**Hand-over after the visit to the growers' cooperative**

They want a small battery quadcopter that sprays crops on terraces and plots where a tractor can't go. One person carries it, fills it and flies it. We expect to sell 300 a year at a middle price: it must be repairable, not luxurious.

What they need:
- It carries 5 L (5 kg) of spray and hovers fully loaded for 0.19 h, about 11 minutes, on one pack.
- It empties the tank within 8 minutes and wets a strip at least 2 m wide from 1 m above the crop.
- It fits a pickup bed: 1.5 m square with the rotors turning, and 0.55 m high.
- It weighs under 11 kg with its pack and an empty tank.
- Gusts are common on the slopes. Total lift must reach 1.5 times the full take-off weight.
- It lands on stubble, so nothing may hang lower than 60 mm above hard ground. Allow for twice the full weight coming down on one side.
- With the tips blocked, the spray line must stay below 4 bar.
- The pack is changed without tools, and a failed motor with hand tools at the field edge.
- It flies in its own mist, with pesticide and dust. The electronics must survive that.

What it must accept:
- Their packs: 12 cells, 44.4 V, 10 Ah, 104 x 220 x 70 mm, 2.8 kg, with a 90 A XT90 anti-spark plug.
- Their stock of 110° flat-fan tips, 0.4 L/min each at 3 bar, in winged 11/16-16 caps.

We have the usual small-firm workshop for metal, sheet and plastics, with printing, moulding, casting, forming and circuit-board suppliers within reach, and the normal trade catalogues for drone, pump and hose parts.

The designer's answer:

**What the brief means in numbers**

Take-off mass is 9.8 kg estimated dry plus 5 kg of spray, 14.8 kg. Hover thrust is 14.8 x 9.81 / 4 = 36 N a rotor. I estimate 1,850 W for the hover, or 1,850 / 44.4 = 42 A. The worst cases are:
- One rotor at peak torque: 36 N x 2.8 / 1.0 N m = 100 N.
- Front pair at peak, rear pair idle. Each front cross-tube end then takes 100 x 470 / 240 = 196 N.
- Hard landing: 2 x 14.8 x 9.81 / 2 = 145 N on each of two legs.

**Lifting 15 kg inside 1.5 m**

1. **Four 600 mm rotors, motors 714 by 700 mm apart.** The tips clear each other by 100 mm and sweep 1,314 by 1,300 mm. Hover power goes roughly as 1/diameter, so 500 mm rotors would need about 2,220 W and cut the hover to 9.5 minutes. With the same gap, 700 mm rotors would fill the 1.5 m completely.

2. **Direct-drive outrunners.** A 170 rpm/V motor gives 60 / (2π x 170) = 0.056 N m/A, so the controller's 50 A limit gives 2.8 N m. Hover needs about 1.0 N m at 3,800 rpm, and the motor is rated at 1.6 N m. A gearbox would allow a smaller motor, but it adds wear and must be sealed against the spray.

3. **Lift goes into the lower bearing.** Two 698 bearings sit in the motor base, the lower one against a shoulder. Its static rating of about 900 N faces 100 N. The upper one slides on a wave washer, which preloads both. Torque passes from the bell cap through four M3 screws to the propeller, never through the shaft's screw.

**A frame with a hole in the middle**

4. **A ladder, not an X.** Two cross tubes, 240 mm apart, run unbroken through the body and end in tees on two side tubes. Radial arms would need four stiff roots in the middle, where the electronics go. The ladder leaves 212 mm clear between the tubes. Its price is the 196 N case above.

5. **Phenolic laminate side tubes, 28 mm outside with 1.5 mm walls.** Carbon-epoxy is much stiffer, but it costs more, and carbon plates would shade the radio inside the body. The side tube sees about 32 MPa at its loom slot, a margin of 100 / 32 = 3.1 before the notch at the slot's ends. The cross tube sees up to 49 N m at its dowel hole, where the section modulus is about 690 mm³: 71 MPa. Laminate strength is of the order of 100 MPa, which would leave a margin of 100 / 71 = 1.4, too little where a break drops the machine. The cross tubes are therefore carbon-epoxy of the same size, at a higher price. With a strength of the order of 400 MPa, their margin is 400 / 71 = 5.6 before the notch; the hole can triple the stress at its edge, which leaves about 1.9. Bare carbon corrodes aluminium in the wet, so their sawn ends and drilled holes are sealed with epoxy before they go into the anodised clamps and tees.

6. **Milled 6061 clamps, tees and pods.** Pinch and clamp screws hold the joints that come apart, and locating screws or dowels set angle and position. At 1,200 pods a year, milling avoids die-casting tools and gives true bores.

**Tank, pack and ground**

7. **Pack above the tank, both near the centre.** Set crosswise in front of the tank, the pack would sit 190 mm forward. That 5.2 N m would cost each front rotor about 3.7 N, a tenth of its hover thrust. Instead the pack slides in from the front over the tank, against two rubber stops, under two hook-and-loop straps.

8. **A rotationally moulded HDPE tank with 3 mm walls.** It slopes to a sump and has a niche for the pump's motor. The volume is too low for a blow-moulding tool. Ticks mark 2 to 5 L, with room above for foam. Solid lugs are welded on, and metal sleeves through them carry the bolts' preload.

9. **Four legs splayed 15° that also carry the tank.** Tank, spray, pack and pump come to about 9.5 kg. At twice their weight, each lug carries 47 N. In the hard landing the leg sees 34 MPa at its socket and the skid 40 MPa beside its tee. The skids stand 430 mm apart, and the pump, the lowest part between them, clears the ground by 72 mm.

**Getting 0.8 L/min under the rotors**

10. **Two tips on rods under the front pods, in the downwash.** They empty 5 L in 5 / 0.8 = 6.3 minutes. A bought diaphragm pump has a bypass that opens at 3 bar and returns its whole flow at 3.5 bar, so blocked tips need no sensor. Hoses run along the frame and down inside the rods. The wetted adaptors are 316 stainless steel.

**Keeping mist away from current**

11. **A closed bay for the boards.** A vacuum-formed ASA canopy squeezes a 3 mm foam seal to 2 mm. Split grommets close the cable ways, and the clamp saddles stand before the tube notches, which are baffled but not sealed. At this volume one forming tool beats injection moulding.

12. **Open pods with potted controllers.** Each controller lies on a finned aluminium cover, which cools it. Water that enters by the vents leaves through a 4.5 mm drain.

13. **One power board, five power plugs.** Looms run under the cross tubes and inside the side tubes to the pods. The flight controller holds the total to the plug's 90 A, with 120 A for 2 s at most. The compass stands on a shelf at the rear, away from the rotors' current.

**How the pieces are made**

- Routed laminate: lower plate, deck, tray base, battery tray, receiver shelf.
- Sawn and drilled tube: cross tubes in carbon-epoxy; side tubes, legs, skids and spray rods in laminate.
- Milled 6061: tees, clamps, sockets, brackets, canopy blocks, pods, covers. Motor bases and bell caps are turned first.
- Turned: shafts, spacers, posts, sleeves, rod plugs, adaptors, and the HDPE filler neck and outlet boss.
- Laser-cut: seal, pads, propeller plates, lead clamps. The pump hanger is also bent.
- Others: tank lugs milled from HDPE, foam sleeves sawn, power board etched.
- Bought: stators, magnet rings, bearings, controllers, propellers, pump, hoses, nozzles, plugs, avionics, fasteners.

**Order of assembly**

1. Fit seal, power board, lead clamp and posts to the lower plate.
2. Add leg sockets, saddles, cross tubes and caps.
3. Bond the tees to the side tubes and push them onto the cross tubes.
4. Build the motors and pods, pass their looms down the side tubes, and clamp the pods on.
5. Fit legs, tank brackets and skids.
6. Plug in the looms, close the grommets, then fit deck and canopy.
7. Build pump and tray onto the tank and bolt it up from below.
8. Fit rods, hoses and nozzles, then propellers and pack.

**Service.** For a motor, cut the nearest loom tie, lower the pod cover (in front, with its spray rod), unplug the motor and undo four M4 screws. The legs are bonded into their sockets, so a broken leg is a workshop job.

**Check against the brief**

| Target | Verdict |
|---|---|
| 5 L | To be tested by filling to the long tick; about 7 L to the brim by estimate |
| 0.19 h loaded hover | 1,850 W x 0.19 h = 352 Wh of 444 Wh; to be tested |
| Tank empty in 8 min | Met: 6.3 min at the tips' rating |
| 2 m strip | 0.71 + 2 x tan 55° = 3.6 m in still air; to be tested in the downwash |
| 1.5 m square, 0.55 m high | Met: 1,314 by 1,300, 481 mm high |
| Under 11 kg | 9.8 kg estimated; to be weighed |
| One person carries, fills and flies it | 9.8 kg empty by estimate, 1.3 m across; to be tried |
| 1.5 times weight in lift | (90 / 42)^(2/3) = 1.66; to be tested |
| 60 mm clearance | Met: 72 mm |
| Hard landing | 40 MPa of about 100 in the skid beside its tee, but 145 x 150 / 296 = 73 MPa if the foam's outer end takes the load; to be tested, with a thicker skid if it cracks |
| Line below 4 bar | Met by the pump's rating: 3.5 bar |
| Pack without tools | Met: straps and plugs only |
| Motor with hand tools | Met; a new cable tie is needed |
| Mist and dust | Not shown: the bare cell alarms and the sleeved pump driver sit outside the bay and must be sealed; then the whole is to be tested |
| Their packs and tips | Met in size and fit: 104 x 220 x 70 mm, XT90, 11/16-16 caps. Ask the cooperative whether their packs have a 100 A fuse link and two 6S balance leads; if not, these must be added |
| Middle price | Not costed; parts and hours must be priced at 300 a year |

**Trade-offs and open points**

- The cross tubes and side tubes need a load test before flight. The side tubes stay laminate, which is flexible: at about 8 GPa and 11,000 mm⁴, the 230 mm from tee to motor bend 36 x 230³ / (3 x 8,000 x 11,000) = 1.7 mm in hover, so arm vibration must be measured.
- The frame doesn't fold.
- The right nozzle hangs 30 mm lower than the left because its valve body is longer.
- One cell alarm would watch only half the pack, and a weak cell in the other half could bring the machine down unannounced, so each of the two balance leads has its own alarm. Whether the pilot hears them over the rotors is to be tested.
- The rotor branches have no fuses of their own. A shorted loom opens the pack's 100 A fuse link and the machine falls, as it would on three rotors if a branch fuse opened. This stays open: the cooperative must say whether people can be kept clear below; if not, it needs eight rotors with a fuse each, as a parachute can't open so near the crop.
- Rotor current may turn the compass by about 2°; to be tested.
- With the tank on, the canopy's screws need a stubby key.

design.py (build123d, millimetres) builds the pieces and their assembly, and ends with product, the parts list, where each made piece names the folder of its shop programs. Its other words: bodies: what moves as one, the first standing still; joins: how the copies of a body hold; joints: a tree, each at 0 in the pose drawn; cables: drawn only; order: each copy with the way it comes from, and how far; show: about six seconds of the product at work; carries: the load of its use; yearly: how many are made in a year; spec: the ratings, loads, sizes and flows of such a product; drives: what moves each axis; tools: tool points with their payload; balances: it walks, flies, swims or balances; tolerances: datums, sizes and fits that matter, by piece. Part 1 of 4:

FILE: design.py
"""5 L crop-spraying quadcopter on a ladder frame. The pump end, called the front, is toward -y."""

import functools
import math

from build123d import *


# ---------------------------------------------------------------- sizes
# Ladder frame
MOTOR_X, MOTOR_Y, FRAME_Z, CROSS_Y = 357, 350, 410, 120
TUBE_D, LEG_D, ROD_D = 28, 20, 18
TUBE_WALL = 1.5
SEAT_PLAY, PLUG_GRIP, SOFT_FIT = 0.1, 0.04, 0.96  # rubber, foam and hose bores are 4% under what they grip
CLEAR_M3, CLEAR_M4, DOWEL_M3 = 3.4, 4.5, 3.1
LEAD_IN = 0.5
LOOM_SLOT_Y, LOOM_SLOT_L, LOOM_SLOT_W = 205, 40, 11
# Tees: run and stem tube, band diameter and width, shoulder, seat floor, stem length, pinch screws along the stem
FRAME_TEE = dict(run=TUBE_D, stem=TUBE_D, band=33, width=42, shoulder=20, floor=17, length=57, pinches=(34, 49))
SKID_TEE = dict(run=ROD_D, stem=LEG_D, band=25, width=34, shoulder=15, floor=12, length=42, pinches=(34,))
SLEEVE_WALL, LUG_W, LUG_OUT, LUG_EDGE, LUG_R, SLIT, SLIT_ROOT, HEAD_SEAT = 2, 11, 7, 3, 4.5, 2, 5, 6
STEM_SCREW = 42  # from the run's axis
# Tube clamps
CLAMP_XS, CLAMP_T, CLAMP_H, CLAMP_W, CLAMP_RING, CLAMP_GAP, CLAMP_SCREW_Y = (107, 132), 8, 19, 42, 34, 0.5, 17.5
CLAMP_EAR = 13
DOWEL_D, DOWEL_SEAT, DOWEL_DEPTH, DOWEL_LS = 3, 2.98, 3.5, (12, 10)  # under the inner and the outer saddle; the long one enters the cross tube
SOCKET_SCREW_X = sum(CLAMP_XS) / 2
# Lower plate and deck
PLATE_T, PLATE_X, PLATE_Y, EAR_X, EAR_W, PLATE_R = 2, 103, 142, 139, 44, 4
PLATE_Z = FRAME_Z - CLAMP_H - PLATE_T
PLATE_TOP = PLATE_Z + PLATE_T
POST_D, POST_L, POST_THREAD = 6, 25, 8
POSTS = [(x, y) for x in (-80, 80) for y in (-88, 40, 88)]
DECK_W, DECK_L, DECK_Z = 172, 200, PLATE_TOP + POST_L
HATCH_Y, HATCH_W, HATCH_L = -46, 96, 76
LOOM_YS, PUMP_LEAD_Y, WAY_X, WAY_L, WAY_W = {-1: -30, 1: -10}, 12, 80, 24, 14  # front and rear looms; each way passes an XT60 plug
WAYS = [(s * WAY_X, y) for s in (-1, 1) for y in LOOM_YS.values()] + [(WAY_X, PUMP_LEAD_Y)]
DIP_IN, DIP_OUT, DIP_Z = 64, 92, 381  # where the leads turn down through their ways, and level out below the plate
MAIN_WAY, MAIN_WAY_L, MAIN_WAY_W = (28, -102), 56, 30
SHELF_W, SHELF_FRONT, SHELF_BACK, SHELF_SCREWS = 78, 82, 134, [(s * 32, 90) for s in (-1, 1)]
# Canopy, with heights above the lower plate
CANOPY_X, CANOPY_Y, CANOPY_R, CANOPY_DRAFT = 102, 141, 5, 3
CANOPY_SHEET, CANOPY_WALL, RIM_GAP = 2, 1.4, 2
SEAL_T, SEAL_W, SEAL_EDGE = 3, 6, 0.5  # the rim squeezes the foam by a third
VALLEY_Z, BROW_Y, BROW_Z, CREST_Z = 49, -118, 43, 62
CREST_CORNER, CREST_APEX, CREST_FOOT = (100, 136), 6, 106
WING_PEAK, WING_INNER, WING_FOOT, WING_TIP, VALLEY_NECK = (100, 33, 63), (25, -8, 59), 53, (4, -120), (10, -6)
NOTCH_D = 29.5
BLOCK_X, BLOCK_Y, BLOCK_L, BLOCK_H, BLOCK_IN, GLUE_LINE = 92, 72, 22, 15, 5, 0.2
BLOCK_OUT = CANOPY_X - CANOPY_WALL - BLOCK_H / 2 * math.tan(math.radians(CANOPY_DRAFT)) - GLUE_LINE - BLOCK_X
REBATE_X, REBATE_H = PLATE_X - SEAL_EDGE - SEAL_W - GLUE_LINE - BLOCK_X, SEAL_T + GLUE_LINE  # the block bridges the seal
# Motor pod, about the motor's axis at the tube's height, the tube toward +y
POD_W, POD_TOP, POD_BOTTOM, POD_BACK, POD_FRONT, POD_NOSE, POD_BLEND = 50, 17, -21, 52, -30, -41, 4
POD_WALL, POD_ROOF, POD_POCKET_R, POD_POCKET_FRONT = 2.5, 3, 12, -35.5
COLLAR_END, COLLAR_FLOOR, COLLAR_WALL, COLLAR_PIN_Y, COLLAR_PINCHES = 88, 53, 3, 64, (66, 80)
LOOM_HOLE_D, PLUG_WAY_D, PLUG_WAY_Y = 22, 14, 22  # the roof passes the plug of the phase leads
VENT_YS, VENT_L, VENT_W, VENT_TOP, VENT_PITCH, VENT_ROWS = (-6, 28), 16, 2, 8, 4.5, 5
COVER_T, FIN_H, FIN_T, FIN_PITCH, FIN_FIRST, FIN_COUNT = 3, 4, 1.5, 4.5, -17, 14
COVER_SCREWS = [(s * x, y) for s in (-1, 1) for x, y in ((21.5, 48.5), (20.5, -29.5))]
COVER_THREAD = 7
DRAIN_D, DRAIN_Y = 4.5, 46  # behind the last fin
# Motor
BELL_D, RING_Z, RING_TOP, CAP_RIM, CAP_TOP, CAP_FLAT = 72, 25, 49, 52.5, 55, 30
BASE_FOOT_D, BASE_D, BASE_RIM_Z, BASE_TOP = 58, 70, 22.5, 24
WINDOWS, WINDOW_IN, WINDOW_OUT, WINDOW_RIB, WINDOW_R = 20, 28.5, 33.5, 2, 1.6
DISH_IN, DISH_OUT, DISH_Z = 20, 30, 20
HUB_D, HUB_SHOULDER_D, PILOT_H, MOTOR_PCD, PHASE_Y, PHASE_D, PHASE_LEAD_D = 24, 27, 2, 32, 23, 9, 3.5
BEARING_BORE, BEARING_D, BEARING_W, BEARING_RACE, BEARING_STOP_D = 8, 19, 6, 11.5, 17  # 698
BEARING_SEAT, FLOATING_SEAT = BEARING_D - 0.01, BEARING_D + 0.01  # M7 below, where the lift is taken, and H7 above
SEAT_LIMITS = (-0.021, 0)  # M7 on the bearing's diameter
WAVE_OUT, WAVE_IN, WAVE_T, WAVES, WAVE_GAP, WAVE_BITE = 18.8, 15.8, 0.25, 3, 1, 0.1  # 1.6 high when free, 21 N as fitted
HUB_Z, HUB_TOP = POD_TOP - PILOT_H, 45
STATOR_D, STATOR_Z, STATOR_H, STATOR_SLOTS, COIL_END = 62, 28, 15, 24, 3
POLES, AIR_GAP, RING_BORE = 28, 0.3, 68.6
CAP_WINDOWS, CAP_WINDOW_W, CAP_ROOF_Z = 10, 14, 51
CAP_SKIRT_D, CAP_HUB_D, CAP_HUB_Z, SLEEVE_D = 65, 28, 47, 11
SHAFT_D, SHAFT_THREAD, THRUST_T = 7.99, 10, 1.5
SHAFT_SHORT = 1  # the shaft ends inside the lower bearing, so that the thrust washer always bears on the inner ring
# Propeller: pilot 10, four M3 on a 20 circle
PROP_D, PROP_HUB_D, PROP_HUB_T, PROP_PILOT, PROP_PCD, PROP_PLATE_D, PROP_PLATE_T = 600, 38, 6, 10, 20, 28, 2
BLADE = [  # radius, chord, twist, thickness, rise, sweep
    (13, 26, 0, 5, 0, 0), (24, 29, 5, 5, 0.5, 0), (38, 39, 15, 4.6, 2, -1), (54, 49, 20, 4.2, 3.5, -3), (76, 54, 18, 3.8, 3.5, -4),
    (105, 52, 15, 3.4, 3, -3), (150, 44, 11, 2.8, 2.5, -1), (200, 35, 8, 2.3, 2, 1), (250, 26, 7, 1.8, 1.5, 2), (282, 19, 6, 1.4, 1, 2), (295, 13, 6, 1.1, 1, 1), (PROP_D / 2, 6, 6, 0.8, 1, 0)]
PROP_ANGLES = (-38, 41, -42, 36)
# Landing gear
SPLAY, LEG_TOP_X, SKID_L, FOAM_D, FOAM_L, FOAM_Y = 15, 116, 600, 40, 135, 152
SKID_Z, FOAM_BORE = FOAM_D / 2, round(ROD_D * SOFT_FIT, 1)
SKID_X = LEG_TOP_X + (PLATE_Z - SKID_Z) * math.tan(math.radians(SPLAY))
SOCKET_D, SOCKET_FLANGE, SOCKET_L, SOCKET_IN, SOCKET_OUT, SOCKET_BOLT = 26, 10, 38, -14, 22, 25
TEE_SCREW, TEE_THREAD = (4, -5.5), 7  # for the hose tee
LEG_L = round((PLATE_Z - SKID_Z) / math.cos(math.radians(SPLAY)) - SOCKET_FLANGE - SKID_TEE["floor"], 1)
BRACKET_Z, BRACKET_T, BRACKET_D, BRACKET_ARM_W, BRACKET_LUG, BRACKET_LUG_W, BRACKET_PINCH = 297, 8, 30, 14, 22, 12, 18
BRACKET_X = LEG_TOP_X + (PLATE_Z - BRACKET_Z) * math.tan(math.radians(SPLAY))
LEG_HOLES = [LEG_L + SOCKET_FLANGE - down for down in (SOCKET_BOLT, round((PLATE_Z - BRACKET_Z) / math.cos(math.radians(SPLAY)), 2))]  # the socket's bolt, and the bracket's locator
# Tank
TANK_X, TANK_Y, TANK_TOP, SUMP_Z, SUMP_X, SUMP_FRONT, SUMP_BACK, CHIN_Z, TANK_R = 98, 138, 290, 130, 36, -75, 55, 205, 10
TANK_WALL = 3
BULGE_X, BULGE_FRONT, BULGE_BACK, BULGE_TOP, BULGE_FOOT = 140, -56, 34, 257, 218
FILLER_Y, NOSE_W, NOSE_TOP, NOSE_FOOT, NECK_D, NECK_BLEND = 195, 80, 284, 258, 68, 1.5
NECK_L, NECK_PITCH, NECK_BORE, MOUTH_D = 16, 4, 54, 60
NECK_TOP = TANK_TOP + NECK_L
LID_D, LID_H, LID_T, LID_GASKET_T = 76, 19.5, 2.5, 1.6
TANK_EAR_X, TANK_EAR_W, TANK_EAR_T, GUSSET, GUSSET_R, TANK_BLEND = 112, 20, 10, 6, 4, 3
EAR_HOLE, EAR_GRIP, EAR_SLEEVE_D, EAR_SLEEVE_H, EAR_SLEEVE_BORE, EAR_WASHER_T = 8, 0.08, 12, 6, 5.5, 1
TANK_EAR_Z = BRACKET_Z - BRACKET_T / 2 - EAR_SLEEVE_H - TANK_EAR_T
TICKS, TICK_X, TICK_W, TICK_DEPTH = {200: 10, 217: 10, 233: 10, 249: 22}, 86, 1.5, 0.5  # height and length: 2, 3, 4 and the full 5 litres
SPACER_D, SPACER_L = 9, 11
PUMP_Y, PUMP_Z, PUMP_TOP, NICHE_W, NICHE_BACK, NICHE_TOP, NICHE_RIM = -92, 105, 69, 56, -63.5, 177, 6
OUTLET_Y, OUTLET_HOLE, BOSS_D, BOSS_L, BOSS_THREAD = -10, 22, 28, 12, 16
INSERT_D, INSERT_L, INSERT_HOLE, INSERT_FLANGE_D, INSERT_FLANGE_T = 6.3, 10, 12, 9, 1
TRAY_SCREWS = [(s * 80, y) for y in (-118, 34) for s in (-1, 1)]
PUMP_INSERTS = [(s * 17, -42) for s in (-1, 1)]
# Battery and its tray
TRAY_X, TRAY_FRONT, TRAY_BACK, TAIL_X = 90, -130, 46, 60
TAIL_BACK = 116  # the tail carries the stops behind the pack
TRAY_Z = TANK_TOP + PLATE_T + SPACER_L
TRAY_SLOT_L, TRAY_SLOT_W, WASHER_T = 8, 5, 0.8  # the slots point to the middle of the four, and take up 1.8% of scatter in the tank's shrinkage
GRID, GRID_XS, GRID_YS = 7, (-77, -65, 65, 77), range(-102, 19, 15)
BATTERY_W, BATTERY_L, BATTERY_H, BATTERY_Y, BATTERY_R = 104, 220, 70, -11, 6
GRIP_W, GRIP_L, GRIP_T = 90, 190, 1
BATTERY_Z = TRAY_Z + PLATE_T + GRIP_T
STOP_D, STOP_H, STOP_STUD = 15, 15, 10
STOPS = [(s * 35, BATTERY_Y + (BATTERY_L + STOP_D) / 2) for s in (-1, 1)]
STRAP_YS, STRAP_W, STRAP_T = (-70, 22), 20, 1.5
XT90_AT, XT90_DROOP, XT90_PITCH = (49, -146, 367), 25, 11
BALANCE_Z = 342  # where the balance leads leave the pack
ALARMS_AT = [(x, -152, 272) for x in (-35, 30)]  # one for each half of the pack
# Pump mounting
PUMP_BACK, PAD_T, HANGER_T, HANGER_W, HANGER_BOTTOM, HANGER_END = 27, 2, 2, 60, 88, -33
PUMP_SCREWS = [(s * 23, z) for s in (-1, 1) for z in (96, 114)]
PUMP_PORT_X, PUMP_FACE, PUMP_LUG_X, PUMP_LUG_Z = 36, -23, 29, 24
HEAD_SCREWS, HEAD_BOSS, HEAD_SCREW_L = [(x, z) for x in (-18, 18) for z in (20, 0, -15.5)] + [(0, -15.5)], 1, 10
BYPASS_AT, PUMP_SOCKET_AT, PUMP_PLUG_D, ROUND_PLUG_L = (4, -22, -26), (22, -18, 32), 9, 12
BYPASS_D, BYPASS_THREAD, BYPASS_SEAT, BYPASS_X, BYPASS_WAY = 10, 10, 19, 19, 4
# Spray rods
ROD_Y, ROD_L, PLUG_FLANGE, PLUG_L, HOSE_IN, ROD_SCREW, ROD_SLOT_L = -30, 225, 3, 25, 10, 14, 13
HOSE_D, RISER_D, SUCTION_D, HOSE_WAY = 6, 8, 12, 7
HOSE_BORE, RISER_BORE, SUCTION_BORE = 4, 5, 8
NIPPLE_D, BARB_D = (round(bore / SOFT_FIT, 1) for bore in (HOSE_BORE, SUCTION_BORE))
RIDGE_D, CLIP_LAND, RIDGE_L, RIDGE_PITCH = 4.8, 7, 2.5, 4.5  # two barbs that stretch the hose by a fifth, above the land for its clip
CLIP_BORE, CLIP_W, CLIP_T = 5.7, 5, 0.5  # as crimped
ADAPTOR_D, ADAPTOR_T, ADAPTOR_SPIGOT, ADAPTOR_THREAD, ADAPTOR_STUD = 22, 2, 15, 12, 10
PLAIN_BODY_L, VALVE_BODY_L, NOZZLE_THREAD, NOZZLE_STUD = 13, 43, 17.5, 10  # 11/16-16 cap thread
SPIGOT_PLAY, ADAPTOR_SCREW, ADAPTOR_TAP, NOZZLE_SEAL_T, BODY_SOCKET = 0.2, 9, 4.2, 1.2, 10.5
ROD_TOP = FRAME_Z + POD_BOTTOM - COVER_T - PLUG_FLANGE
ROD_END = ROD_TOP - ROD_L
# Power board and avionics
BOARD_W, BOARD_L, BOARD_Y, BOARD_R, BOARD_T, BOARD_LIFT = 64, 120, 8, 3, 1.6, 6
BOARD_HOLES = [(s * 27, BOARD_Y + t * 55) for s in (-1, 1) for t in (-1, 1)]
BOARD_Z = PLATE_TOP + BOARD_LIFT
TERMINALS, TERMINAL_HOLE, HEADER_AT, SENSOR_Y = ((-10, -42), (10, -42)), 4.9, (0, -20), -60
SOCKET_X, SOCKET_H, SOCKET_DEPTH, PLUG_DEPTH, PIN_BACK, PIN_PITCH, PIN_HOLE, SIGNAL_PIN = 21, 8.4, 14, 13, 16.35, 7.2, 2.7, 3.65  # XT60IPW
CONTROLLER_AT, GNSS_AT, RADIO_AT, FOAM_PAD_T = (0, 20), (0, 108), (-62, 20), 3  # the rotors' current stays in the front half, 120 from the compass
LOOM_D, PUMP_LEAD_D, SIGNAL_LEAD_D, MAIN_LEAD_D, TIE_W, TIE_T = 8, 4, 4, 6, 3.5, 1
CLEAT_Y, CLEAT_W, CLEAT_T, CLEAT_SCREW_X, CLEAT_BITE = -72, 42, 8, 17, 0.3  # strain relief of the main leads
CLEAT_H = BOARD_LIFT + BOARD_T + MAIN_LEAD_D / 2
CLEAT_SCREWS = [(s * CLEAT_SCREW_X, CLEAT_Y) for s in (-1, 1)]
TIE_XS, HOSE_TIE_X, END_TIE_X, SIDE_TIE_Y = (211, 280), 165, 292, -168
LEG_TIES, DRIVER_TIES, DRIVER_DOWN = (48, 70, 122), (148, 182), 165  # down the right front leg

CORNERS = [(-1, -1), (1, -1), (1, 1), (-1, 1)]  # front left, front right, rear right, rear left
UP = (Align.CENTER, Align.CENTER, Align.MIN)
DOWN = (Align.CENTER, Align.CENTER, Align.MAX)


# ---------------------------------------------------------------- shared features
def polar(radius, degrees):
    return radius * math.cos(math.radians(degrees)), radius * math.sin(math.radians(degrees))


def bolt_circle(diameter, start=45):
    return [polar(diameter / 2, start + 90 * k) for k in range(4)]


def turned(*points):
    """A body of revolution about z through (radius, z) points."""
    with BuildPart() as part:
        with BuildSketch(Plane.XZ):
            Polygon(*points, align=None)
        revolve(axis=Axis.Z)
    return part.part


def tube(outer, bore, length):
    with BuildPart() as part:
        with BuildSketch():
            Circle(outer / 2)
            Circle(bore / 2, mode=Mode.SUBTRACT)
        extrude(amount=length)
    return part.part


def seat(diameter, depth, both=False):
    """The room of a bore that runs down from z = 0, with its lead-in."""
    r = diameter / 2
    foot = [(r, LEAD_IN - depth), (r + LEAD_IN, -depth)] if both else [(r, -depth)]
    return turned((0, 0), (r + LEAD_IN, 0), (r, -LEAD_IN), *foot, (0, -depth))


def tapped(diameter, depth, beyond=3):
    """The room of a blind thread that runs down from z = 0, with the tap drill so many pitches beyond it."""
    pitch = {3: 0.5, 4: 0.7}[diameter]
    core, end = (diameter - pitch) / 2, depth + beyond * pitch
    return turned((0, 0), (diameter / 2, 0), (diameter / 2, -depth), (core, -depth), (core, -end), (0, -end - 0.6 * core))


def at(point, z_dir=(0, 0, 1), x_dir=None):
    return Location(Plane(origin=point, z_dir=z_dir, x_dir=x_dir))


def wall(point, outward):
    return Plane(origin=point, z_dir=outward)


def facet(a, b, c, inside):
    normal = (Vector(b) - Vector(a)).cross(Vector(c) - Vector(a)).normalized()
    return wall(a, normal if normal.dot(Vector(a) - Vector(inside)) > 0 else -normal)


def faceted(planes, radius, inset, plan=None):
    """The body behind all planes with its edges rounded, smaller all round by inset."""
    with BuildPart() as part:
        if plan is None:
            Box(1000, 1000, 1000)
        else:
            extrude(plan, amount=500)
        for plane in planes:
            split(bisect_by=plane.offset(-radius), keep=Keep.BOTTOM)
        offset(amount=radius - inset, kind=Kind.ARC)
    return part.part


def creases(part):
    """The edges at which two faces meet at an angle."""
    sides = {}
    for face in part.faces():
        for edge in face.edges():
            sides.setdefault(edge, []).append(face)
    return [edge for edge, faces in sides.items() if len(faces) == 2 and edge.length > 0.01 and faces[0].normal_at(edge @ 0.5).get_angle(faces[1].normal_at(edge @ 0.5)) > 2]


def corners_at(sketch, test):
    return [v for v in sketch.vertices() if test(v.X, v.Y)]


def route(points, radius):
    """Straights joined by bends of that radius, or as wide as the straights allow."""
    points = [Vector(p) for p in points]
    ways = [(b - a).normalized() for a, b in zip(points, points[1:])]
    halves = [0, *(math.tan(math.radians(u.get_angle(v)) / 2) for u, v in zip(ways, ways[1:])), 0]
    room = [((b - a).length - 0.2) / max(s + t, 1e-9) for a, b, s, t in zip(points, points[1:], halves, halves[1:])]
    edges, last = [], points[0]
    for k in range(1, len(points) - 1):
        if halves[k] > 1e-4:
            reach = halves[k] * min(radius, room[k - 1], room[k])
            start, end = points[k] - ways[k - 1] * reach, points[k] + ways[k] * reach
            edges += [Edge.make_line(last, start), Edge.make_tangent_arc(start, ways[k - 1], end)]
            last = end
    return [*edges, Edge.make_line(last, points[-1])]


# ---------------------------------------------------------------- standard parts
def screw(d, length, button=False):
    """ISO 4762 cap screw, or ISO 7380 button head."""
    head, high, key = {(3, False): (5.5, 3, 2.5), (4, False): (7, 4, 3), (3, True): (5.7, 1.65, 2), (4, True): (7.6, 2.2, 2.5)}[d, button]
    with BuildPart() as part:
        with BuildSketch(Plane.XZ):
            with BuildLine():
                rim = Polyline((0, high), (0, -length), (0.38 * d, -length), (d / 2, 0.12 * d - length), (d / 2, 0), (head / 2, 0), (head / 2, high * (0.15 if button else 0.9)))
                crown = RadiusArc(rim @ 1, (0.62 * key, high), -0.6 * head) if button else Line(rim @ 1, (0.45 * head, high))
                Line(crown @ 1, (0, high))
            make_face()
        revolve(axis=Axis.Z)
        with BuildSketch(Plane.XY.offset(high)):
            RegularPolygon(key / 2, 6, major_radius=False)
        extrude(amount=-0.55 * high, mode=Mode.SUBTRACT)
    return part.part


def lock_nut(d):
    """ISO 10511."""
    flats, body, high = {3: (5.5, 2.4, 4), 4: (7, 3.2, 5)}[d]
    with BuildPart() as part:
        with BuildSketch():
            RegularPolygon(flats / 2, 6, major_radius=False)
        extrude(amount=body)
        Cylinder(0.47 * flats, high, align=UP)
        Hole(d / 2)
    return part.part


def make_inner_ring():
    return tube(BEARING_RACE, BEARING_BORE, BEARING_W)


def make_outer_ring():
    return tube(BEARING_D, BEARING_RACE + 0.2, BEARING_W)


def make_wave_washer():
    """Pushes the upper bearing's outer ring up in its sliding seat, and so preloads both bearings."""
    rise, steps = (WAVE_GAP - WAVE_T) / 2 + WAVE_BITE, 12
    with BuildPart() as wave:
        for k in range(steps + 1):
            with BuildSketch(Plane.XZ.rotated((0, 0, 360 / WAVES * k / steps))):
                with Locations(((WAVE_OUT + WAVE_IN) / 4, WAVE_GAP / 2 + rise * math.sin(math.tau * k / steps))):
                    Rectangle((WAVE_OUT - WAVE_IN) / 2, WAVE_T)
        loft()
    with BuildPart() as part:
        with PolarLocations(0, WAVES):
            add(wave.part)
    return part.part


def dowel(length):
    """ISO 2338."""
    with BuildPart() as part:
        Cylinder(DOWEL_D / 2, length, align=UP)
        chamfer(part.edges().filter_by(GeomType.CIRCLE), 0.3)
    return part.part


def make_insert():
    """The flange carries what is screwed down, so that the screw's preload doesn't pull on the plastic."""
    r, flange = INSERT_D / 2, INSERT_FLANGE_D / 2
    return turned((2, 0), (flange, 0), (flange, -INSERT_FLANGE_T), (r, -INSERT_FLANGE_T), (r, -INSERT_L), (2, -INSERT_L))


def make_eye_bolt():
    with BuildPart() as part:
        add(turned((0, -25), (2, -25), (2, 0), (5.5, 0), (5.5, 2.5), (3, 5), (0, 5)))
        with Locations((0, 0, 13)):
            Torus(8, 1.6, rotation=(90, 0, 0))
    return part.part


def grommet(middle, length, width, leads):
    """Closes an oval way through the lower plate. Its membrane is slit from one side to go round the leads, each (diameter, from, to)."""
    with BuildPart() as part:
        with BuildSketch(Plane.XY.offset(-1)):
            SlotOverall(length + 3, width + 3)
        extrude(amount=PLATE_T + 2)
        with BuildSketch():
            SlotOverall(length + 4, width + 4)
            SlotOverall(length, width, mode=Mode.SUBTRACT)
        extrude(amount=PLATE_T, mode=Mode.SUBTRACT)
        for face, way in ((0.5, -1), (PLATE_T - 0.5, 1)):
            with BuildSketch(Plane.XY.offset(face)):
                SlotOverall(length - 2, width - 2)
            extrude(amount=way * PLATE_T, mode=Mode.SUBTRACT)
        for d, start, end in leads:
            run = Vector(end) - Vector(start)
            with Locations(at(Vector(start) - Vector(*middle, PLATE_Z), run)):
                Cylinder(SOFT_FIT * d / 2, run.length, align=UP, mode=Mode.SUBTRACT)
    return part.part


def make_slot_grommet():
    """Rubber edging for a loom's slot in the underside of a side tube."""
    bore = TUBE_D - 2 * TUBE_WALL
    with BuildPart() as tube_wall:
        add(at((0, -LOOM_SLOT_L, 0), (0, 1, 0)) * tube(TUBE_D, bore, 2 * LOOM_SLOT_L))
        with BuildSketch():
            SlotOverall(LOOM_SLOT_L, LOOM_SLOT_W, rotation=90)
        extrude(amount=-TUBE_D, mode=Mode.SUBTRACT)
    with BuildPart() as part:
        add(at((0, -LOOM_SLOT_L, 0), (0, 1, 0)) * tube(TUBE_D + 2, bore - 2, 2 * LOOM_SLOT_L))
        with BuildSketch():
            SlotOverall(LOOM_SLOT_L + 3, LOOM_SLOT_W + 3, rotation=90)
            SlotOverall(LOOM_SLOT_L - 2, LOOM_SLOT_W - 2, rotation=90, mode=Mode.SUBTRACT)
        extrude(amount=-TUBE_D, mode=Mode.INTERSECT)
        add(tube_wall.part, mode=Mode.SUBTRACT)
    return part.part


def cable_tie(tube_d, held, head_angle):
    """A nylon tie round a tube at the origin and what lies against it: circles (x, y, diameter) in anticlockwise order."""
    rounds = [(0, 0, tube_d), *held]
    normals = [math.degrees(math.atan2(v - y, u - x) - math.acos((d - e) / 2 / math.hypot(u - x, v - y))) for (x, y, d), (u, v, e) in zip(rounds, rounds[1:] + rounds[:1])]
    with BuildPart() as part:
        with BuildSketch():
            for grow, mode in ((TIE_T, Mode.ADD), (0, Mode.SUBTRACT)):
                rim = lambda k, angle: Vector(rounds[k][:2]) + Vector(polar(rounds[k][2] / 2 + grow, angle))
                with BuildLine():
                    for k, (come, go) in enumerate(zip(normals[-1:] + normals, normals)):
                        Line(rim(k - 1, come), rim(k, come))
                        ThreePointArc(rim(k, come), rim(k, come + (go - come) % 360 / 2), rim(k, go))
                make_face(mode=mode)
            with PolarLocations(tube_d / 2 + 2.3, 1, head_angle):
                Rectangle(4, 5)
        extrude(amount=TIE_W / 2, both=True)
    return part.part


# ---------------------------------------------------------------- frame
SIDE_HALF, CROSS_HALF = MOTOR_Y - COLLAR_FLOOR, MOTOR_X - FRAME_TEE["floor"]


def make_side_tube():
    with BuildPart() as part:
        with BuildSketch(Plane.XZ):
            Circle(TUBE_D / 2)
            Circle(TUBE_D / 2 - TUBE_WALL, mode=Mode.SUBTRACT)
        extrude(amount=SIDE_HALF, both=True)
        with GridLocations(0, 2 * CROSS_Y, 1, 2):
            Cylinder(DOWEL_M3 / 2, 2 * TUBE_D, mode=Mode.SUBTRACT)
        with GridLocations(0, 2 * (MOTOR_Y - COLLAR_PIN_Y), 1, 2):
            Cylinder(DOWEL_M3 / 2, 2 * TUBE_D, rotation=(0, 90, 0), mode=Mode.SUBTRACT)
        with BuildSketch():
            with GridLocations(0, 2 * LOOM_SLOT_Y, 1, 2):
                SlotOverall(LOOM_SLOT_L, LOOM_SLOT_W, rotation=90)
        extrude(amount=-TUBE_D, mode=Mode.SUBTRACT)
    return part.part


DOWEL_SPAN, STEM_SPAN = 2 * CLAMP_XS[0], 2 * (MOTOR_X - STEM_SCREW)


def make_cross_tube():
    """The holes below centre it on two dowels; those on top take the screws that square the tees."""
    with BuildPart() as part:
        with BuildSketch(Plane.YZ):
            Circle(TUBE_D / 2)
            Circle(TUBE_D / 2 - TUBE_WALL, mode=Mode.SUBTRACT)
        extrude(amount=CROSS_HALF, both=True)
        with GridLocations(DOWEL_SPAN, 0, 2, 1):
            Cylinder(CLEAR_M3 / 2, TUBE_D, align=DOWN, mode=Mode.SUBTRACT)
        with GridLocations(STEM_SPAN, 0, 2, 1):
            Cylinder(DOWEL_M3 / 2, TUBE_D, align=UP, mode=Mode.SUBTRACT)
    return part.part


def sleeve_outline(tube_d, thick):
    """A sleeve with its pinch lug toward -y."""
    r = tube_d / 2 + thick
    with BuildSketch() as outline:
        Circle(r)
        Rectangle(LUG_W, tube_d / 2 + LUG_OUT, align=(Align.CENTER, Align.MAX))
        fillet(corners_at(outline, lambda x, y: abs(abs(x) - LUG_W / 2) < 0.01 and abs(math.hypot(x, y) - r) < 0.01), LUG_R)
    return outline.sketch


def pinch_sleeve(tube_d, thick, start, end, pinches):
    """A sleeve along z, and what is cut from it: the slit, and across x the seats, clearance and thread of the pinch screws."""
    y = -(tube_d / 2 + LUG_OUT - LUG_EDGE)
    with BuildPart() as body:
        extrude(Plane.XY.offset(start) * sleeve_outline(tube_d, thick), amount=end - start)
    with BuildPart() as cuts:
        with BuildSketch(Plane.XZ):
            with Locations((0, end)):
                SlotOverall(2 * (end - start - SLIT_ROOT), SLIT, rotation=90)
        extrude(amount=tube_d)
        with BuildSketch(Plane.YZ.offset(LUG_W / 2)):
            with Locations(*[(y - 5, z) for z in pinches]):
                SlotCenterToCenter(10, HEAD_SEAT)
        extrude(amount=tube_d)
        with Locations(*[(0, y, z) for z in pinches]):
            Cylinder(CLEAR_M3 / 2, LUG_W, rotation=(0, 90, 0), align=UP)
            Cylinder(1.5, LUG_W / 2 + 4, rotation=(0, -90, 0), align=UP)
    return body.part, cuts.part


def tee_outline(band, shoulder, **_):
    with BuildSketch() as outline:
        Circle(band / 2)
        Rectangle(shoulder, band, align=(Align.MIN, Align.CENTER))
    return outline.sketch


def tee(run, stem, band, width, shoulder, floor, length, pinches):
    """The run lies along y and is bonded and bolted; the stem points to +x and is pinched."""
    sleeve, cuts = pinch_sleeve(stem, SLEEVE_WALL, shoulder, length, pinches)
    with BuildPart() as part:
        extrude(Plane.XZ * tee_outline(band, shoulder), amount=width / 2, both=True)
        add(Rot(0, 90, 0) * sleeve)
        add(Rot(0, 90, 0) * cuts, mode=Mode.SUBTRACT)
        add(at((length, 0, 0), (1, 0, 0)) * seat(stem + SEAT_PLAY, length - floor), mode=Mode.SUBTRACT)
        add(at((0, width / 2, 0), (0, 1, 0), (1, 0, 0)) * seat(run + SEAT_PLAY, width, both=True), mode=Mode.SUBTRACT)
        Hole(DOWEL_M3 / 2)
    return part.part


def make_frame_tee():
    with BuildPart() as part:
        add(tee(**FRAME_TEE))
        with Locations((STEM_SCREW, 0, 0)):
            Cylinder(1.5, TUBE_D, align=UP, mode=Mode.SUBTRACT)
    return part.part


def make_skid_tee():
    return tee(**SKID_TEE)


def saddle_outline():
    """A block with half the tube's seat; it stands before the canopy's notch and keeps the spray out of it."""
    with BuildSketch() as outline:
        Rectangle(CLAMP_W, 2 * CLAMP_H)
        Circle((TUBE_D + SEAT_PLAY) / 2, mode=Mode.SUBTRACT)
        split(bisect_by=Plane.XZ.offset(-CLAMP_GAP), keep=Keep.BOTTOM)
    return outline.sketch


def cap_outline():
    """Half a ring with a low ear on each side."""
    with BuildSketch() as outline:
        Circle(CLAMP_RING / 2)
        Rectangle(CLAMP_W, 2 * CLAMP_EAR)
        Circle((TUBE_D + SEAT_PLAY) / 2, mode=Mode.SUBTRACT)
        split(bisect_by=Plane.XZ.offset(-CLAMP_GAP), keep=Keep.BOTTOM)
        fillet(corners_at(outline, lambda x, y: abs(math.hypot(x, y) - CLAMP_RING / 2) < 0.01), 2.2)
    return outline.sketch


def clamp_half(outline):
    with BuildPart() as part:
        extrude(outline, amount=CLAMP_T / 2, both=True)
        with GridLocations(2 * CLAMP_SCREW_Y, 0, 2, 1):
            Cylinder(CLEAR_M3 / 2, 3 * CLAMP_H, rotation=(90, 0, 0), mode=Mode.SUBTRACT)
    return part.part


def make_clamp_saddle():
    with BuildPart() as part:
        add(clamp_half(saddle_outline()))
        Cylinder(DOWEL_M3 / 2, 3 * CLAMP_H, rotation=(90, 0, 0), mode=Mode.SUBTRACT)
    return part.part


def make_clamp_cap():
    return clamp_half(cap_outline())


CLAMP_HOLES = [(s * x, t * CROSS_Y + u * CLAMP_SCREW_Y) for s, t in CORNERS for x in CLAMP_XS for u in (-1, 1)]
DOWELS = [[(s * x, t * CROSS_Y) for s, t in CORNERS] for x in CLAMP_XS]
SOCKET_SCREWS = [(s * SOCKET_SCREW_X, t * CROSS_Y) for s, t in CORNERS]
BLOCK_HOLES = [(s * BLOCK_X, t * BLOCK_Y) for s, t in CORNERS]


def make_lower_plate():
    with BuildPart() as part:
        with BuildSketch() as plan:
            Rectangle(2 * PLATE_X, 2 * PLATE_Y)
            with GridLocations(0, 2 * CROSS_Y, 1, 2):
                Rectangle(2 * EAR_X, EAR_W)
            fillet(plan.vertices(), PLATE_R)
            with Locations(*WAYS):
                SlotOverall(WAY_L, WAY_W, mode=Mode.SUBTRACT)
            with Locations(MAIN_WAY):
                SlotOverall(MAIN_WAY_L, MAIN_WAY_W, mode=Mode.SUBTRACT)
            with Locations(*CLAMP_HOLES, *SOCKET_SCREWS, *POSTS, *BOARD_HOLES, *BLOCK_HOLES, *CLEAT_SCREWS):
                Circle(CLEAR_M3 / 2, mode=Mode.SUBTRACT)
            with Locations(*DOWELS[0], *DOWELS[1]):
                Circle(DOWEL_M3 / 2, mode=Mode.SUBTRACT)
        extrude(amount=PLATE_T)
    return part.part


def make_deck():
    with BuildPart() as part:
        with BuildSketch():
            RectangleRounded(DECK_W, DECK_L, 10)
            with Locations((0, HATCH_Y)):
                RectangleRounded(HATCH_W, HATCH_L, 10, mode=Mode.SUBTRACT)
            with Locations(*POSTS):
                Circle(CLEAR_M3 / 2, mode=Mode.SUBTRACT)
            with Locations(*SHELF_SCREWS):
                Circle(CLEAR_M4 / 2, mode=Mode.SUBTRACT)
        extrude(amount=PLATE_T)
    return part.part


def make_receiver_shelf():
    """Holds the compass over the rear cross tube, under the canopy's crest."""
    with BuildPart() as part:
        with BuildSketch():
            with Locations((0, (SHELF_FRONT + SHELF_BACK) / 2)):
                RectangleRounded(SHELF_W, SHELF_BACK - SHELF_FRONT, 6)
            with Locations(*SHELF_SCREWS):
                Circle(CLEAR_M4 / 2, mode=Mode.SUBTRACT)
        extrude(amount=PLATE_T)
    return part.part


def make_post():
    with BuildPart() as part:
        Cylinder(POST_D / 2, POST_L, align=UP)
        chamfer(part.edges().filter_by(GeomType.CIRCLE), 0.3)
        with Locations(Pos(0, 0, POST_L), Rot(180, 0, 0)):
            add(tapped(3, POST_THREAD), mode=Mode.SUBTRACT)
    return part.part


@functools.cache
def canopy_body(inset):
    """A flat valley floor with a sloping brow, a triangular crest at the rear, and two wings in front."""
    lean, middle = math.tan(math.radians(CANOPY_DRAFT)), (0, 0, 0)
    sides = [wall((s * CANOPY_X, 0, 0), (s, 0, lean)) for s in (-1, 1)] + [wall((0, s * CANOPY_Y, 0), (0, s, lean)) for s in (-1, 1)] + [wall((0, 0, -20), (0, 0, -1))]
    brow = facet((0, BROW_Y, VALLEY_Z), (1, BROW_Y, VALLEY_Z), (0, -CANOPY_Y, BROW_Z), middle)
    (x, y), (px, py, pz), (ix, iy, iz), (tx, ty), (nx, ny) = CREST_CORNER, WING_PEAK, WING_INNER, WING_TIP, VALLEY_NECK
    flanks = [facet((s * x, y, CREST_Z), (0, CREST_APEX, CREST_Z), (s * x, CREST_FOOT, VALLEY_Z), (0, y, 0)) for s in (-1, 1)]
    with BuildPart() as part:
        add(faceted([*sides, wall((0, 0, VALLEY_Z), (0, 0, 1)), brow], CANOPY_R, inset))
        add(faceted([*sides, wall((0, 0, CREST_Z), (0, 0, 1)), *flanks, wall((0, 2 * iy, 0), (0, -1, 0))], CANOPY_R, inset))
        for s in (-1, 1):
            roof = facet((s * px, py, pz), (0, py, pz), (0, BROW_Y, VALLEY_Z - 0.5), middle)
            back = facet((s * px, py, pz), (s * ix, iy, iz), (s * px, WING_FOOT, VALLEY_Z), (s * px, iy, 0))
            groove = facet((s * ix, iy, iz), (s * tx, ty, VALLEY_Z), (s * nx, ny, VALLEY_Z), (s * px, iy, 0))
            ends = [wall((s * tx / 2, 0, 0), (-s, 0, 0)), wall((0, ty - CANOPY_R, 0), (0, -1, 0)), wall((0, WING_FOOT + CANOPY_R, 0), (0, 1, 0))]
            add(faceted([*sides, roof, back, groove, *ends], CANOPY_R, inset))
    return part.part


def notch_outline():
    """Round over the cross tube at the origin, and open to the rim."""
    with BuildSketch() as outline:
        Circle(NOTCH_D / 2)
        Rectangle(NOTCH_D, CLAMP_H + 6, align=(Align.CENTER, Align.MAX))
    return outline.sketch


def make_canopy():
    with BuildPart() as part:
        add(canopy_body(0))
        add(canopy_body(CANOPY_WALL), mode=Mode.SUBTRACT)
        split(bisect_by=Plane.XY.offset(RIM_GAP))
        for s in (-1, 1):
            extrude(Plane.YZ * Pos(s * CROSS_Y, CLAMP_H) * notch_outline(), amount=CANOPY_X + 5, both=True, mode=Mode.SUBTRACT)
    return part.part


def make_canopy_seal():
    with BuildPart() as part:
        with BuildSketch():
            RectangleRounded(2 * (PLATE_X - SEAL_EDGE), 2 * (PLATE_Y - SEAL_EDGE), CANOPY_R)
            RectangleRounded(2 * (PLATE_X - SEAL_EDGE - SEAL_W), 2 * (PLATE_Y - SEAL_EDGE - SEAL_W), 2, mode=Mode.SUBTRACT)
        extrude(amount=SEAL_T)
    return part.part


def make_canopy_block():
    """Its slanted end is bonded to the canopy's side; a screw from below draws it onto the lower plate."""
    with BuildPart() as part:
        with Locations((-BLOCK_IN, 0, 0)):
            Box(BLOCK_L, BLOCK_L, BLOCK_H, align=(Align.MIN, Align.CENTER, Align.MIN))
        split(bisect_by=wall((BLOCK_OUT, 0, BLOCK_H / 2), (1, 0, math.tan(math.radians(CANOPY_DRAFT)))), keep=Keep.BOTTOM)
        with Locations((REBATE_X, 0, 0)):
            Box(BLOCK_L, BLOCK_L, REBATE_H, align=(Align.MIN, Align.CENTER, Align.MIN), mode=Mode.SUBTRACT)
        Hole(1.5)
    return part.part


# ---------------------------------------------------------------- motor pod
def pod_outline(blend=POD_BLEND):
    with BuildSketch() as outline:
        with BuildLine():
            Polyline((POD_W / 2, POD_FRONT), (POD_W / 2, POD_BACK), (-POD_W / 2, POD_BACK), (-POD_W / 2, POD_FRONT))
            ThreePointArc((-POD_W / 2, POD_FRONT), (0, POD_NOSE), (POD_W / 2, POD_FRONT))
        make_face()
        if blend:
            fillet(corners_at(outline, lambda x, y: y > 0), blend)
    return outline.sketch


def pod_pocket():
    half, back = POD_W / 2 - POD_WALL, POD_BACK - POD_ROOF
    with BuildSketch() as outline:
        with BuildLine():
            Polyline((half, POD_POCKET_FRONT + half), (half, back), (-half, back), (-half, POD_POCKET_FRONT + half))
            ThreePointArc((-half, POD_POCKET_FRONT + half), (0, POD_POCKET_FRONT), (half, POD_POCKET_FRONT + half))
        make_face()
        fillet(corners_at(outline, lambda x, y: y > 0), POD_POCKET_R)
    return outline.sketch


VENTS = [(y, VENT_TOP - k * VENT_PITCH) for y in VENT_YS for k in range(VENT_ROWS)]
COLLAR = at((0, 0, 0), (0, 1, 0), (-1, 0, 0))


def make_pod_housing():
    sleeve, cuts = pinch_sleeve(TUBE_D, COLLAR_WALL, POD_BACK, COLLAR_END, COLLAR_PINCHES)
    with BuildPart() as part:
        extrude(Plane.XY.offset(POD_BOTTOM) * pod_outline(), amount=POD_TOP - POD_BOTTOM, dir=(0, 0, 1))
        add(COLLAR * sleeve)
        add(COLLAR * cuts, mode=Mode.SUBTRACT)
        extrude(Plane.XY.offset(POD_BOTTOM) * pod_pocket(), amount=POD_TOP - POD_ROOF - POD_BOTTOM, dir=(0, 0, 1), mode=Mode.SUBTRACT)
        add(COLLAR * Pos(0, 0, COLLAR_END) * seat(TUBE_D + SEAT_PLAY, COLLAR_END - COLLAR_FLOOR), mode=Mode.SUBTRACT)
        with Locations((0, POD_BACK, 0)):
            Cylinder(LOOM_HOLE_D / 2, 20, rotation=(90, 0, 0), mode=Mode.SUBTRACT)
        with Locations((0, COLLAR_PIN_Y, 0)):
            Cylinder(1.5, POD_W, rotation=(0, 90, 0), mode=Mode.SUBTRACT)
        with BuildSketch(Plane.YZ):
            with Locations(*VENTS):
                SlotOverall(VENT_L, VENT_W)
        extrude(amount=POD_W, both=True, mode=Mode.SUBTRACT)
        with Locations((0, 0, POD_TOP)):
            add(seat(HUB_D + SEAT_PLAY, 2 * POD_ROOF), mode=Mode.SUBTRACT)
            with Locations(*bolt_circle(MOTOR_PCD)):
                Hole(CLEAR_M4 / 2, 2 * POD_ROOF)
            with Locations((0, PLUG_WAY_Y)):
                Hole(PLUG_WAY_D / 2, 2 * POD_ROOF)
        with Locations(*[Pos(x, y, POD_BOTTOM) * Rot(180, 0, 0) for x, y in COVER_SCREWS]):
            add(tapped(3, COVER_THREAD), mode=Mode.SUBTRACT)
    return part.part


FIN_YS = [FIN_FIRST + k * FIN_PITCH for k in range(FIN_COUNT)]


def make_pod_cover():
    """The speed controller's heat sink. The hole in its nose can take a spray rod; the one in its tail stays open, and drains the pod."""
    with BuildPart() as part:
        extrude(pod_outline(), amount=COVER_T, dir=(0, 0, -1))
        with BuildSketch(Plane.XY.offset(-COVER_T)):
            with Locations(*[(0, y) for y in FIN_YS]):
                Rectangle(POD_W, FIN_T)
        extrude(amount=-FIN_H)
        with Locations(*COVER_SCREWS):
            Hole(CLEAR_M3 / 2)
        with Locations((0, ROD_Y)):
            Hole(CLEAR_M4 / 2)
        with Locations((0, DRAIN_Y)):
            Hole(DRAIN_D / 2)
    return part.part


def round_nose(diameter, length):
    """The nose of a round plug, down from z = 0; a flat keys it."""
    with BuildPart() as part:
        Cylinder(diameter / 2, length, align=DOWN)
        split(bisect_by=Plane.XZ.offset(0.38 * diameter), keep=Keep.BOTTOM)
    return part.part


def round_plug(diameter):
    with BuildPart() as part:
        Cylinder(diameter / 2, ROUND_PLUG_L, align=UP)
        chamfer(part.edges().sort_by(Axis.Z)[-1], 0.5)
        add(round_nose(diameter - 2 + PLUG_GRIP, 7.5))
    return part.part


ESC_W, ESC_FRONT, ESC_BACK, ESC_TOP, ESC_PORT_Z, PHASE_PLUG_D = 38, -22, 37, 5.4, 16, 12
PHASE_SOCKET = at((12, 2, ESC_TOP + PHASE_PLUG_D / 2 + 0.5), (0, -1, 0), (1, 0, 0))
PHASES = [polar(2.1, a) for a in (90, 210, 330)]


def make_speed_controller():
    """Spreader, six transistors, board, controller chip, two capacitors, the socket for the motor's plug, and the boot in which the loom is potted."""
    middle, length = (ESC_FRONT + ESC_BACK) / 2, ESC_BACK - ESC_FRONT
    with BuildPart() as part:
        with BuildSketch():
            with Locations((0, middle)):
                RectangleRounded(ESC_W, length, 9)
        extrude(amount=1.5)
        with Locations((0, middle, 1.5)):
            with GridLocations(18, 16, 2, 3):
                Box(10, 11, 2.3, align=UP)
        with BuildSketch(Plane.XY.offset(ESC_TOP)):
            with Locations((0, middle)):
                RectangleRounded(ESC_W, length, 9)
        extrude(amount=-1.6)
        with Locations((-4, 0, ESC_TOP)):
            Box(9, 9, 1.2, align=UP)
        with Locations((-12, 24, ESC_TOP + 4.8), (12, 24, ESC_TOP + 4.8)):
            Cylinder(5, 20, rotation=(90, 0, 0))
        with Locations(PHASE_SOCKET):
            Box(PHASE_PLUG_D + 1, PHASE_PLUG_D + 1, 10, align=DOWN)
        add(PHASE_SOCKET * round_nose(PHASE_PLUG_D - 2, 8), mode=Mode.SUBTRACT)
        with Locations((0, ESC_BACK - 3, ESC_TOP)):
            Box(12, 6, ESC_PORT_Z, align=UP)
    return part.part


BUSH_END = POD_TOP - POD_ROOF - 1


def make_phase_bush():  # keeps the phase leads off the edges of the motor base and the pod's roof
    r, top, end = round(PHASE_D / SOFT_FIT, 1) / 2, DISH_Z - POD_TOP, BUSH_END - POD_TOP
    return turned((3.9, end), (r + 0.5, end), (r + 1, end + 1), (r + 1, 0), (r, 0), (r, top), (3.9, top))


def window_outline():
    """One cooling window of the motor base, about +x."""
    half = 180 / WINDOWS
    with BuildSketch() as outline:
        Circle(WINDOW_OUT)
        Circle(WINDOW_IN, mode=Mode.SUBTRACT)
        with Locations((WINDOW_RIB / 2 / math.sin(math.radians(half)), 0)):
            Polygon((0, 0), polar(BASE_D, -half), polar(BASE_D, half), align=None, mode=Mode.INTERSECT)
        fillet(outline.vertices(), WINDOW_R)
    return outline.sketch


BASE_PROFILE = [(HUB_D / 2 - LEAD_IN, HUB_Z), (HUB_D / 2, HUB_Z + LEAD_IN), (HUB_D / 2, POD_TOP), (BASE_FOOT_D / 2, POD_TOP), (BASE_D / 2, BASE_RIM_Z), (BASE_D / 2, BASE_TOP),
                (HUB_SHOULDER_D / 2, BASE_TOP), (HUB_SHOULDER_D / 2, STATOR_Z), (HUB_D / 2, STATOR_Z), (HUB_D / 2, HUB_TOP - LEAD_IN), (HUB_D / 2 - LEAD_IN, HUB_TOP)]


def make_motor_base():
    with BuildPart() as part:
        add(turned((BEARING_STOP_D / 2, HUB_Z), *BASE_PROFILE, (BEARING_STOP_D / 2, HUB_TOP)))
        add(Pos(0, 0, HUB_TOP) * seat(FLOATING_SEAT, BEARING_W + WAVE_GAP), mode=Mode.SUBTRACT)
        add(Pos(0, 0, HUB_Z) * Rot(180, 0, 0) * seat(BEARING_SEAT, BEARING_W), mode=Mode.SUBTRACT)
        with BuildSketch(Plane.XY.offset(DISH_Z)):
            Circle(DISH_OUT)
            Circle(DISH_IN, mode=Mode.SUBTRACT)
        extrude(amount=BASE_TOP - DISH_Z, mode=Mode.SUBTRACT)
        with BuildSketch():
            with PolarLocations(0, WINDOWS):
                add(window_outline())
        extrude(amount=BASE_TOP, mode=Mode.SUBTRACT)
        with Locations(*bolt_circle(MOTOR_PCD)):
            Hole(2)
        with Locations((0, PHASE_Y)):
            Hole(PHASE_D / 2)
    return part.part


def make_stator():
    """Laminations on a light carrier, 24 teeth, each with its coil."""
    r = STATOR_D / 2
    with BuildPart() as part:
        with BuildSketch():
            Circle(r)
            Circle(r - 1, mode=Mode.SUBTRACT)
            with PolarLocations(r, STATOR_SLOTS, 180 / STATOR_SLOTS):
                Rectangle(4, 1.6, mode=Mode.SUBTRACT)
            with PolarLocations(r - 6, STATOR_SLOTS):
                Rectangle(10.6, 2.6)
            Circle(DISH_IN + 0.5)
            Circle((HUB_D + 0.04) / 2, mode=Mode.SUBTRACT)
        extrude(amount=STATOR_H)
        with PolarLocations(r - 5.5, STATOR_SLOTS):
            with Locations((0, 0, STATOR_H / 2)):
                Box(8, 5.2, STATOR_H + 2 * COIL_END)
    return part.part

def make_magnet_ring():
    with BuildPart() as part:
        add(tube(BELL_D, RING_BORE, RING_TOP - RING_Z))
        with BuildSketch(Plane.XY.offset(STATOR_Z - RING_Z)):
            with PolarLocations(STATOR_D / 2 + AIR_GAP, POLES):
                Rectangle(3.3, 5.6, align=(Align.MIN, Align.CENTER))
        extrude(amount=STATOR_H)
    return part.part


CAP_SPIGOT_D = RING_BORE - 0.03  # the bonded bell is balanced to G6.3 with putty inside the cap, before it goes on its base
CAP_PROFILE = [(CAP_SPIGOT_D / 2 - LEAD_IN, HUB_TOP), (CAP_SPIGOT_D / 2, HUB_TOP + LEAD_IN), (CAP_SPIGOT_D / 2, RING_TOP), (BELL_D / 2, RING_TOP),
               (BELL_D / 2, CAP_RIM - LEAD_IN), (BELL_D / 2 - LEAD_IN, CAP_RIM), (CAP_FLAT / 2, CAP_TOP)]


def make_bell_cap():
    """The motor's closed top; the channels under its rim throw the cooling air out."""
    with BuildPart() as part:
        add(turned((BEARING_BORE / 2, HUB_TOP), *CAP_PROFILE, (BEARING_BORE / 2, CAP_TOP)))
        for inner, top in ((SLEEVE_D, CAP_HUB_Z), (CAP_HUB_D, CAP_ROOF_Z)):
            with BuildSketch():
                Circle(CAP_SKIRT_D / 2)
                Circle(inner / 2, mode=Mode.SUBTRACT)
            extrude(amount=top, mode=Mode.SUBTRACT)
        with BuildSketch():
            with PolarLocations(CAP_SKIRT_D / 2, CAP_WINDOWS):
                Rectangle(12, CAP_WINDOW_W)
        extrude(amount=CAP_ROOF_Z, mode=Mode.SUBTRACT)
        with Locations(*bolt_circle(PROP_PCD)):
            Hole(1.5)
    return part.part


SHAFT_END, SHAFT_TOP = HUB_Z + SHAFT_SHORT, CAP_TOP + PROP_HUB_T + PROP_PLATE_T
SHAFT_PROFILE = [(SHAFT_D / 2 - 0.3, SHAFT_END), (SHAFT_D / 2, SHAFT_END + 0.3), (SHAFT_D / 2, CAP_TOP), (PROP_PILOT / 2 - 0.03, CAP_TOP),
                 (PROP_PILOT / 2 - 0.03, SHAFT_TOP - LEAD_IN), (PROP_PILOT / 2 - 0.03 - LEAD_IN, SHAFT_TOP)]


def make_motor_shaft():  # its head is the propeller's pilot
    with BuildPart() as part:
        add(turned((0, SHAFT_END), *SHAFT_PROFILE, (0, SHAFT_TOP)))
        add(Pos(0, 0, SHAFT_END) * Rot(180, 0, 0) * tapped(4, SHAFT_THREAD), mode=Mode.SUBTRACT)
    return part.part


SLEEVE_BORE, SLEEVE_L = 8.1, HUB_TOP - HUB_Z - 2 * BEARING_W


def make_bearing_spacer():
    return tube(SLEEVE_D, SLEEVE_BORE, SLEEVE_L)


def make_thrust_washer():
    return tube(SLEEVE_D, CLEAR_M4, THRUST_T)


@functools.cache
def make_propeller_ccw():
    """One piece; the leading edge of the blade along +x is toward +y."""
    sections = []
    for radius, chord, twist, thick, rise, sweep_back in BLADE:
        camber = 0.04 * chord * min(twist / 6, 1)
        skin = lambda side: [(chord * (0.5 - u), 4 * camber * u * (1 - u) + side * thick * h) for u, h in ((0.03, 0.24), (0.12, 0.42), (0.32, 0.5), (0.6, 0.41), (0.85, 0.21), (1, 0.07))]
        with BuildSketch(Plane.YZ.offset(radius).shift_origin((radius, sweep_back, PROP_HUB_T / 2 + rise)).rotated((twist, 0, 0))) as section:
            with BuildLine():
                outline = Spline(*skin(-1)[::-1], (chord / 2, 0), *skin(1))
                Line(outline @ 1, outline @ 0)
            make_face()
        sections.append(section.sketch.face())
    with BuildPart() as blade:
        loft(sections)
    with BuildPart() as part:
        Cylinder(PROP_HUB_D / 2, PROP_HUB_T, align=UP)
        with PolarLocations(0, 2):
            add(blade.part)
        Hole(PROP_PILOT / 2)
        with Locations(*bolt_circle(PROP_PCD)):
            Hole(CLEAR_M3 / 2)
    return part.part


def make_propeller_cw():
    with BuildPart() as part:
        add(make_propeller_ccw())
        mirror(about=Plane.XZ, mode=Mode.REPLACE)
    return part.part


def make_propeller_plate():
    with BuildPart() as part:
        add(tube(PROP_PLATE_D, PROP_PILOT + 0.3, PROP_PLATE_T))
        with Locations(*bolt_circle(PROP_PCD)):
            Hole(CLEAR_M3 / 2)
    return part.part


# ---------------------------------------------------------------- landing gear
SOCKET_FACE = Rot(0, SPLAY, 0)
SOCKET_HOLES = [(x - LEG_TOP_X, u * CLAMP_SCREW_Y) for x in CLAMP_XS for u in (-1, 1)]
SOCKET_DOWELS, SOCKET_THREAD, DOWEL_DRILL = [(x - LEG_TOP_X, 0) for x in CLAMP_XS], (SOCKET_SCREW_X - LEG_TOP_X, 0), 2.8


def socket_outline():
    with BuildSketch() as outline:
        with Locations(((SOCKET_IN + SOCKET_OUT) / 2, 0)):
            RectangleRounded(SOCKET_OUT - SOCKET_IN, EAR_W, 3)
    return outline.sketch


def make_leg_socket():
    """Along the leg; the face against the plate is slanted by the splay."""
    with BuildPart() as part:
        extrude(socket_outline(), amount=SOCKET_FLANGE, both=True)
        Cylinder(SOCKET_D / 2, SOCKET_L, align=DOWN)
        split(bisect_by=Plane(SOCKET_FACE), keep=Keep.BOTTOM)
        add(Pos(0, 0, -SOCKET_L) * Rot(180, 0, 0) * seat(LEG_D + SEAT_PLAY, SOCKET_L - SOCKET_FLANGE), mode=Mode.SUBTRACT)
        with Locations(*[SOCKET_FACE * Pos(x, y) for x, y in SOCKET_HOLES]):
            Hole(1.5, 2 * SOCKET_FLANGE)
        with Locations(SOCKET_FACE * Pos(SOCKET_THREAD)):
            Hole(1.5, SOCKET_FLANGE + 2)
        with Locations(*[SOCKET_FACE * Pos(x, y) for x, y in SOCKET_DOWELS]):
            r, core = DOWEL_SEAT / 2, DOWEL_DRILL / 2
            add(turned((0, 0), (r, 0), (r, -DOWEL_DEPTH), (core, -DOWEL_DEPTH), (core, -DOWEL_DEPTH - 0.5), (0, -DOWEL_DEPTH - 0.5 - 0.6 * core)), mode=Mode.SUBTRACT)
        with Locations((0, 0, -SOCKET_BOLT)):
            Cylinder(DOWEL_M3 / 2, EAR_W, rotation=(90, 0, 0), mode=Mode.SUBTRACT)
        add(at((TEE_SCREW[0], EAR_W / 2, TEE_SCREW[1]), (0, 1, 0)) * tapped(3, TEE_THREAD), mode=Mode.SUBTRACT)
    return part.part


def make_leg():
    with BuildPart() as part:
        add(tube(LEG_D, LEG_D - 2 * TUBE_WALL, LEG_L))
        with Locations((0, 0, LEG_HOLES[0])):
            Cylinder(DOWEL_M3 / 2, 2 * LEG_D, rotation=(90, 0, 0), mode=Mode.SUBTRACT)
        with Locations((0, 0, LEG_HOLES[1])):
            Cylinder(DOWEL_M3 / 2, LEG_D, rotation=(90, 0, 0), align=UP, mode=Mode.SUBTRACT)
    return part.part


def make_skid():
    with BuildPart() as part:
        with BuildSketch(Plane.XZ):
            Circle(ROD_D / 2)
            Circle(ROD_D / 2 - TUBE_WALL, mode=Mode.SUBTRACT)
        extrude(amount=SKID_L / 2, both=True)
        with GridLocations(0, 2 * CROSS_Y, 1, 2):
            Hole(DOWEL_M3 / 2)
    return part.part


def make_foam_sleeve():
    return tube(FOAM_D, FOAM_BORE, FOAM_L)


def make_skid_cap():
    return turned((0, 0), (FOAM_BORE / 2, 0), (FOAM_BORE / 2, -12), (ROD_D / 2 + 2, -12), (ROD_D / 2 + 2, 1), (ROD_D / 2, 3), (0, 3))


def bracket_outline():
    with BuildSketch() as outline:
        Circle(BRACKET_D / 2)
        with Locations(((TANK_EAR_X - BRACKET_X) / 2, 0)):
            SlotCenterToCenter(BRACKET_X - TANK_EAR_X, BRACKET_ARM_W)
        Rectangle(BRACKET_LUG, BRACKET_LUG_W, align=(Align.MIN, Align.CENTER))
        fillet(corners_at(outline, lambda x, y: abs(y) > 1 and abs(math.hypot(x, y) - BRACKET_D / 2) < 0.01), 2.2)
    return outline.sketch


def bracket_mouth(grow):
    """The slanted leg seat where it meets the top face."""
    r, splay = (LEG_D + SEAT_PLAY) / 2, math.radians(SPLAY)
    with BuildSketch() as outline:
        with Locations((-BRACKET_T / 2 * math.tan(splay), 0)):
            Ellipse(r / math.cos(splay) + grow, r + grow)
    return outline.sketch


def make_tank_bracket():
    """A screw that enters the leg sets its height and angle, and the pinch screw carries the load."""
    with BuildPart() as part:
        extrude(bracket_outline(), amount=BRACKET_T / 2, both=True)
        Cylinder((LEG_D + SEAT_PLAY) / 2, 4 * BRACKET_T, rotation=(0, -SPLAY, 0), mode=Mode.SUBTRACT)
        Box(BRACKET_LUG, SLIT, BRACKET_T, align=(Align.MIN, Align.CENTER, Align.CENTER), mode=Mode.SUBTRACT)
        loft([Pos(0, 0, BRACKET_T / 2 - LEAD_IN + grow) * bracket_mouth(grow).face() for grow in (LEAD_IN, -LEAD_IN)], mode=Mode.SUBTRACT)
        Cylinder(1.5, BRACKET_D, rotation=(90, 0, 0), align=UP, mode=Mode.SUBTRACT)
        with Locations((TANK_EAR_X - BRACKET_X, 0)):
            Hole(2)
        with Locations((BRACKET_PINCH, 0, 0)):
            Cylinder(CLEAR_M3 / 2, LUG_W, rotation=(90, 0, 0), align=UP, mode=Mode.SUBTRACT)
            Cylinder(1.5, LUG_W, rotation=(-90, 0, 0), align=UP, mode=Mode.SUBTRACT)
    return part.part


# ---------------------------------------------------------------- tank, tray and battery
TANK_EARS = [(s * TANK_EAR_X, t * CROSS_Y) for s, t in CORNERS]
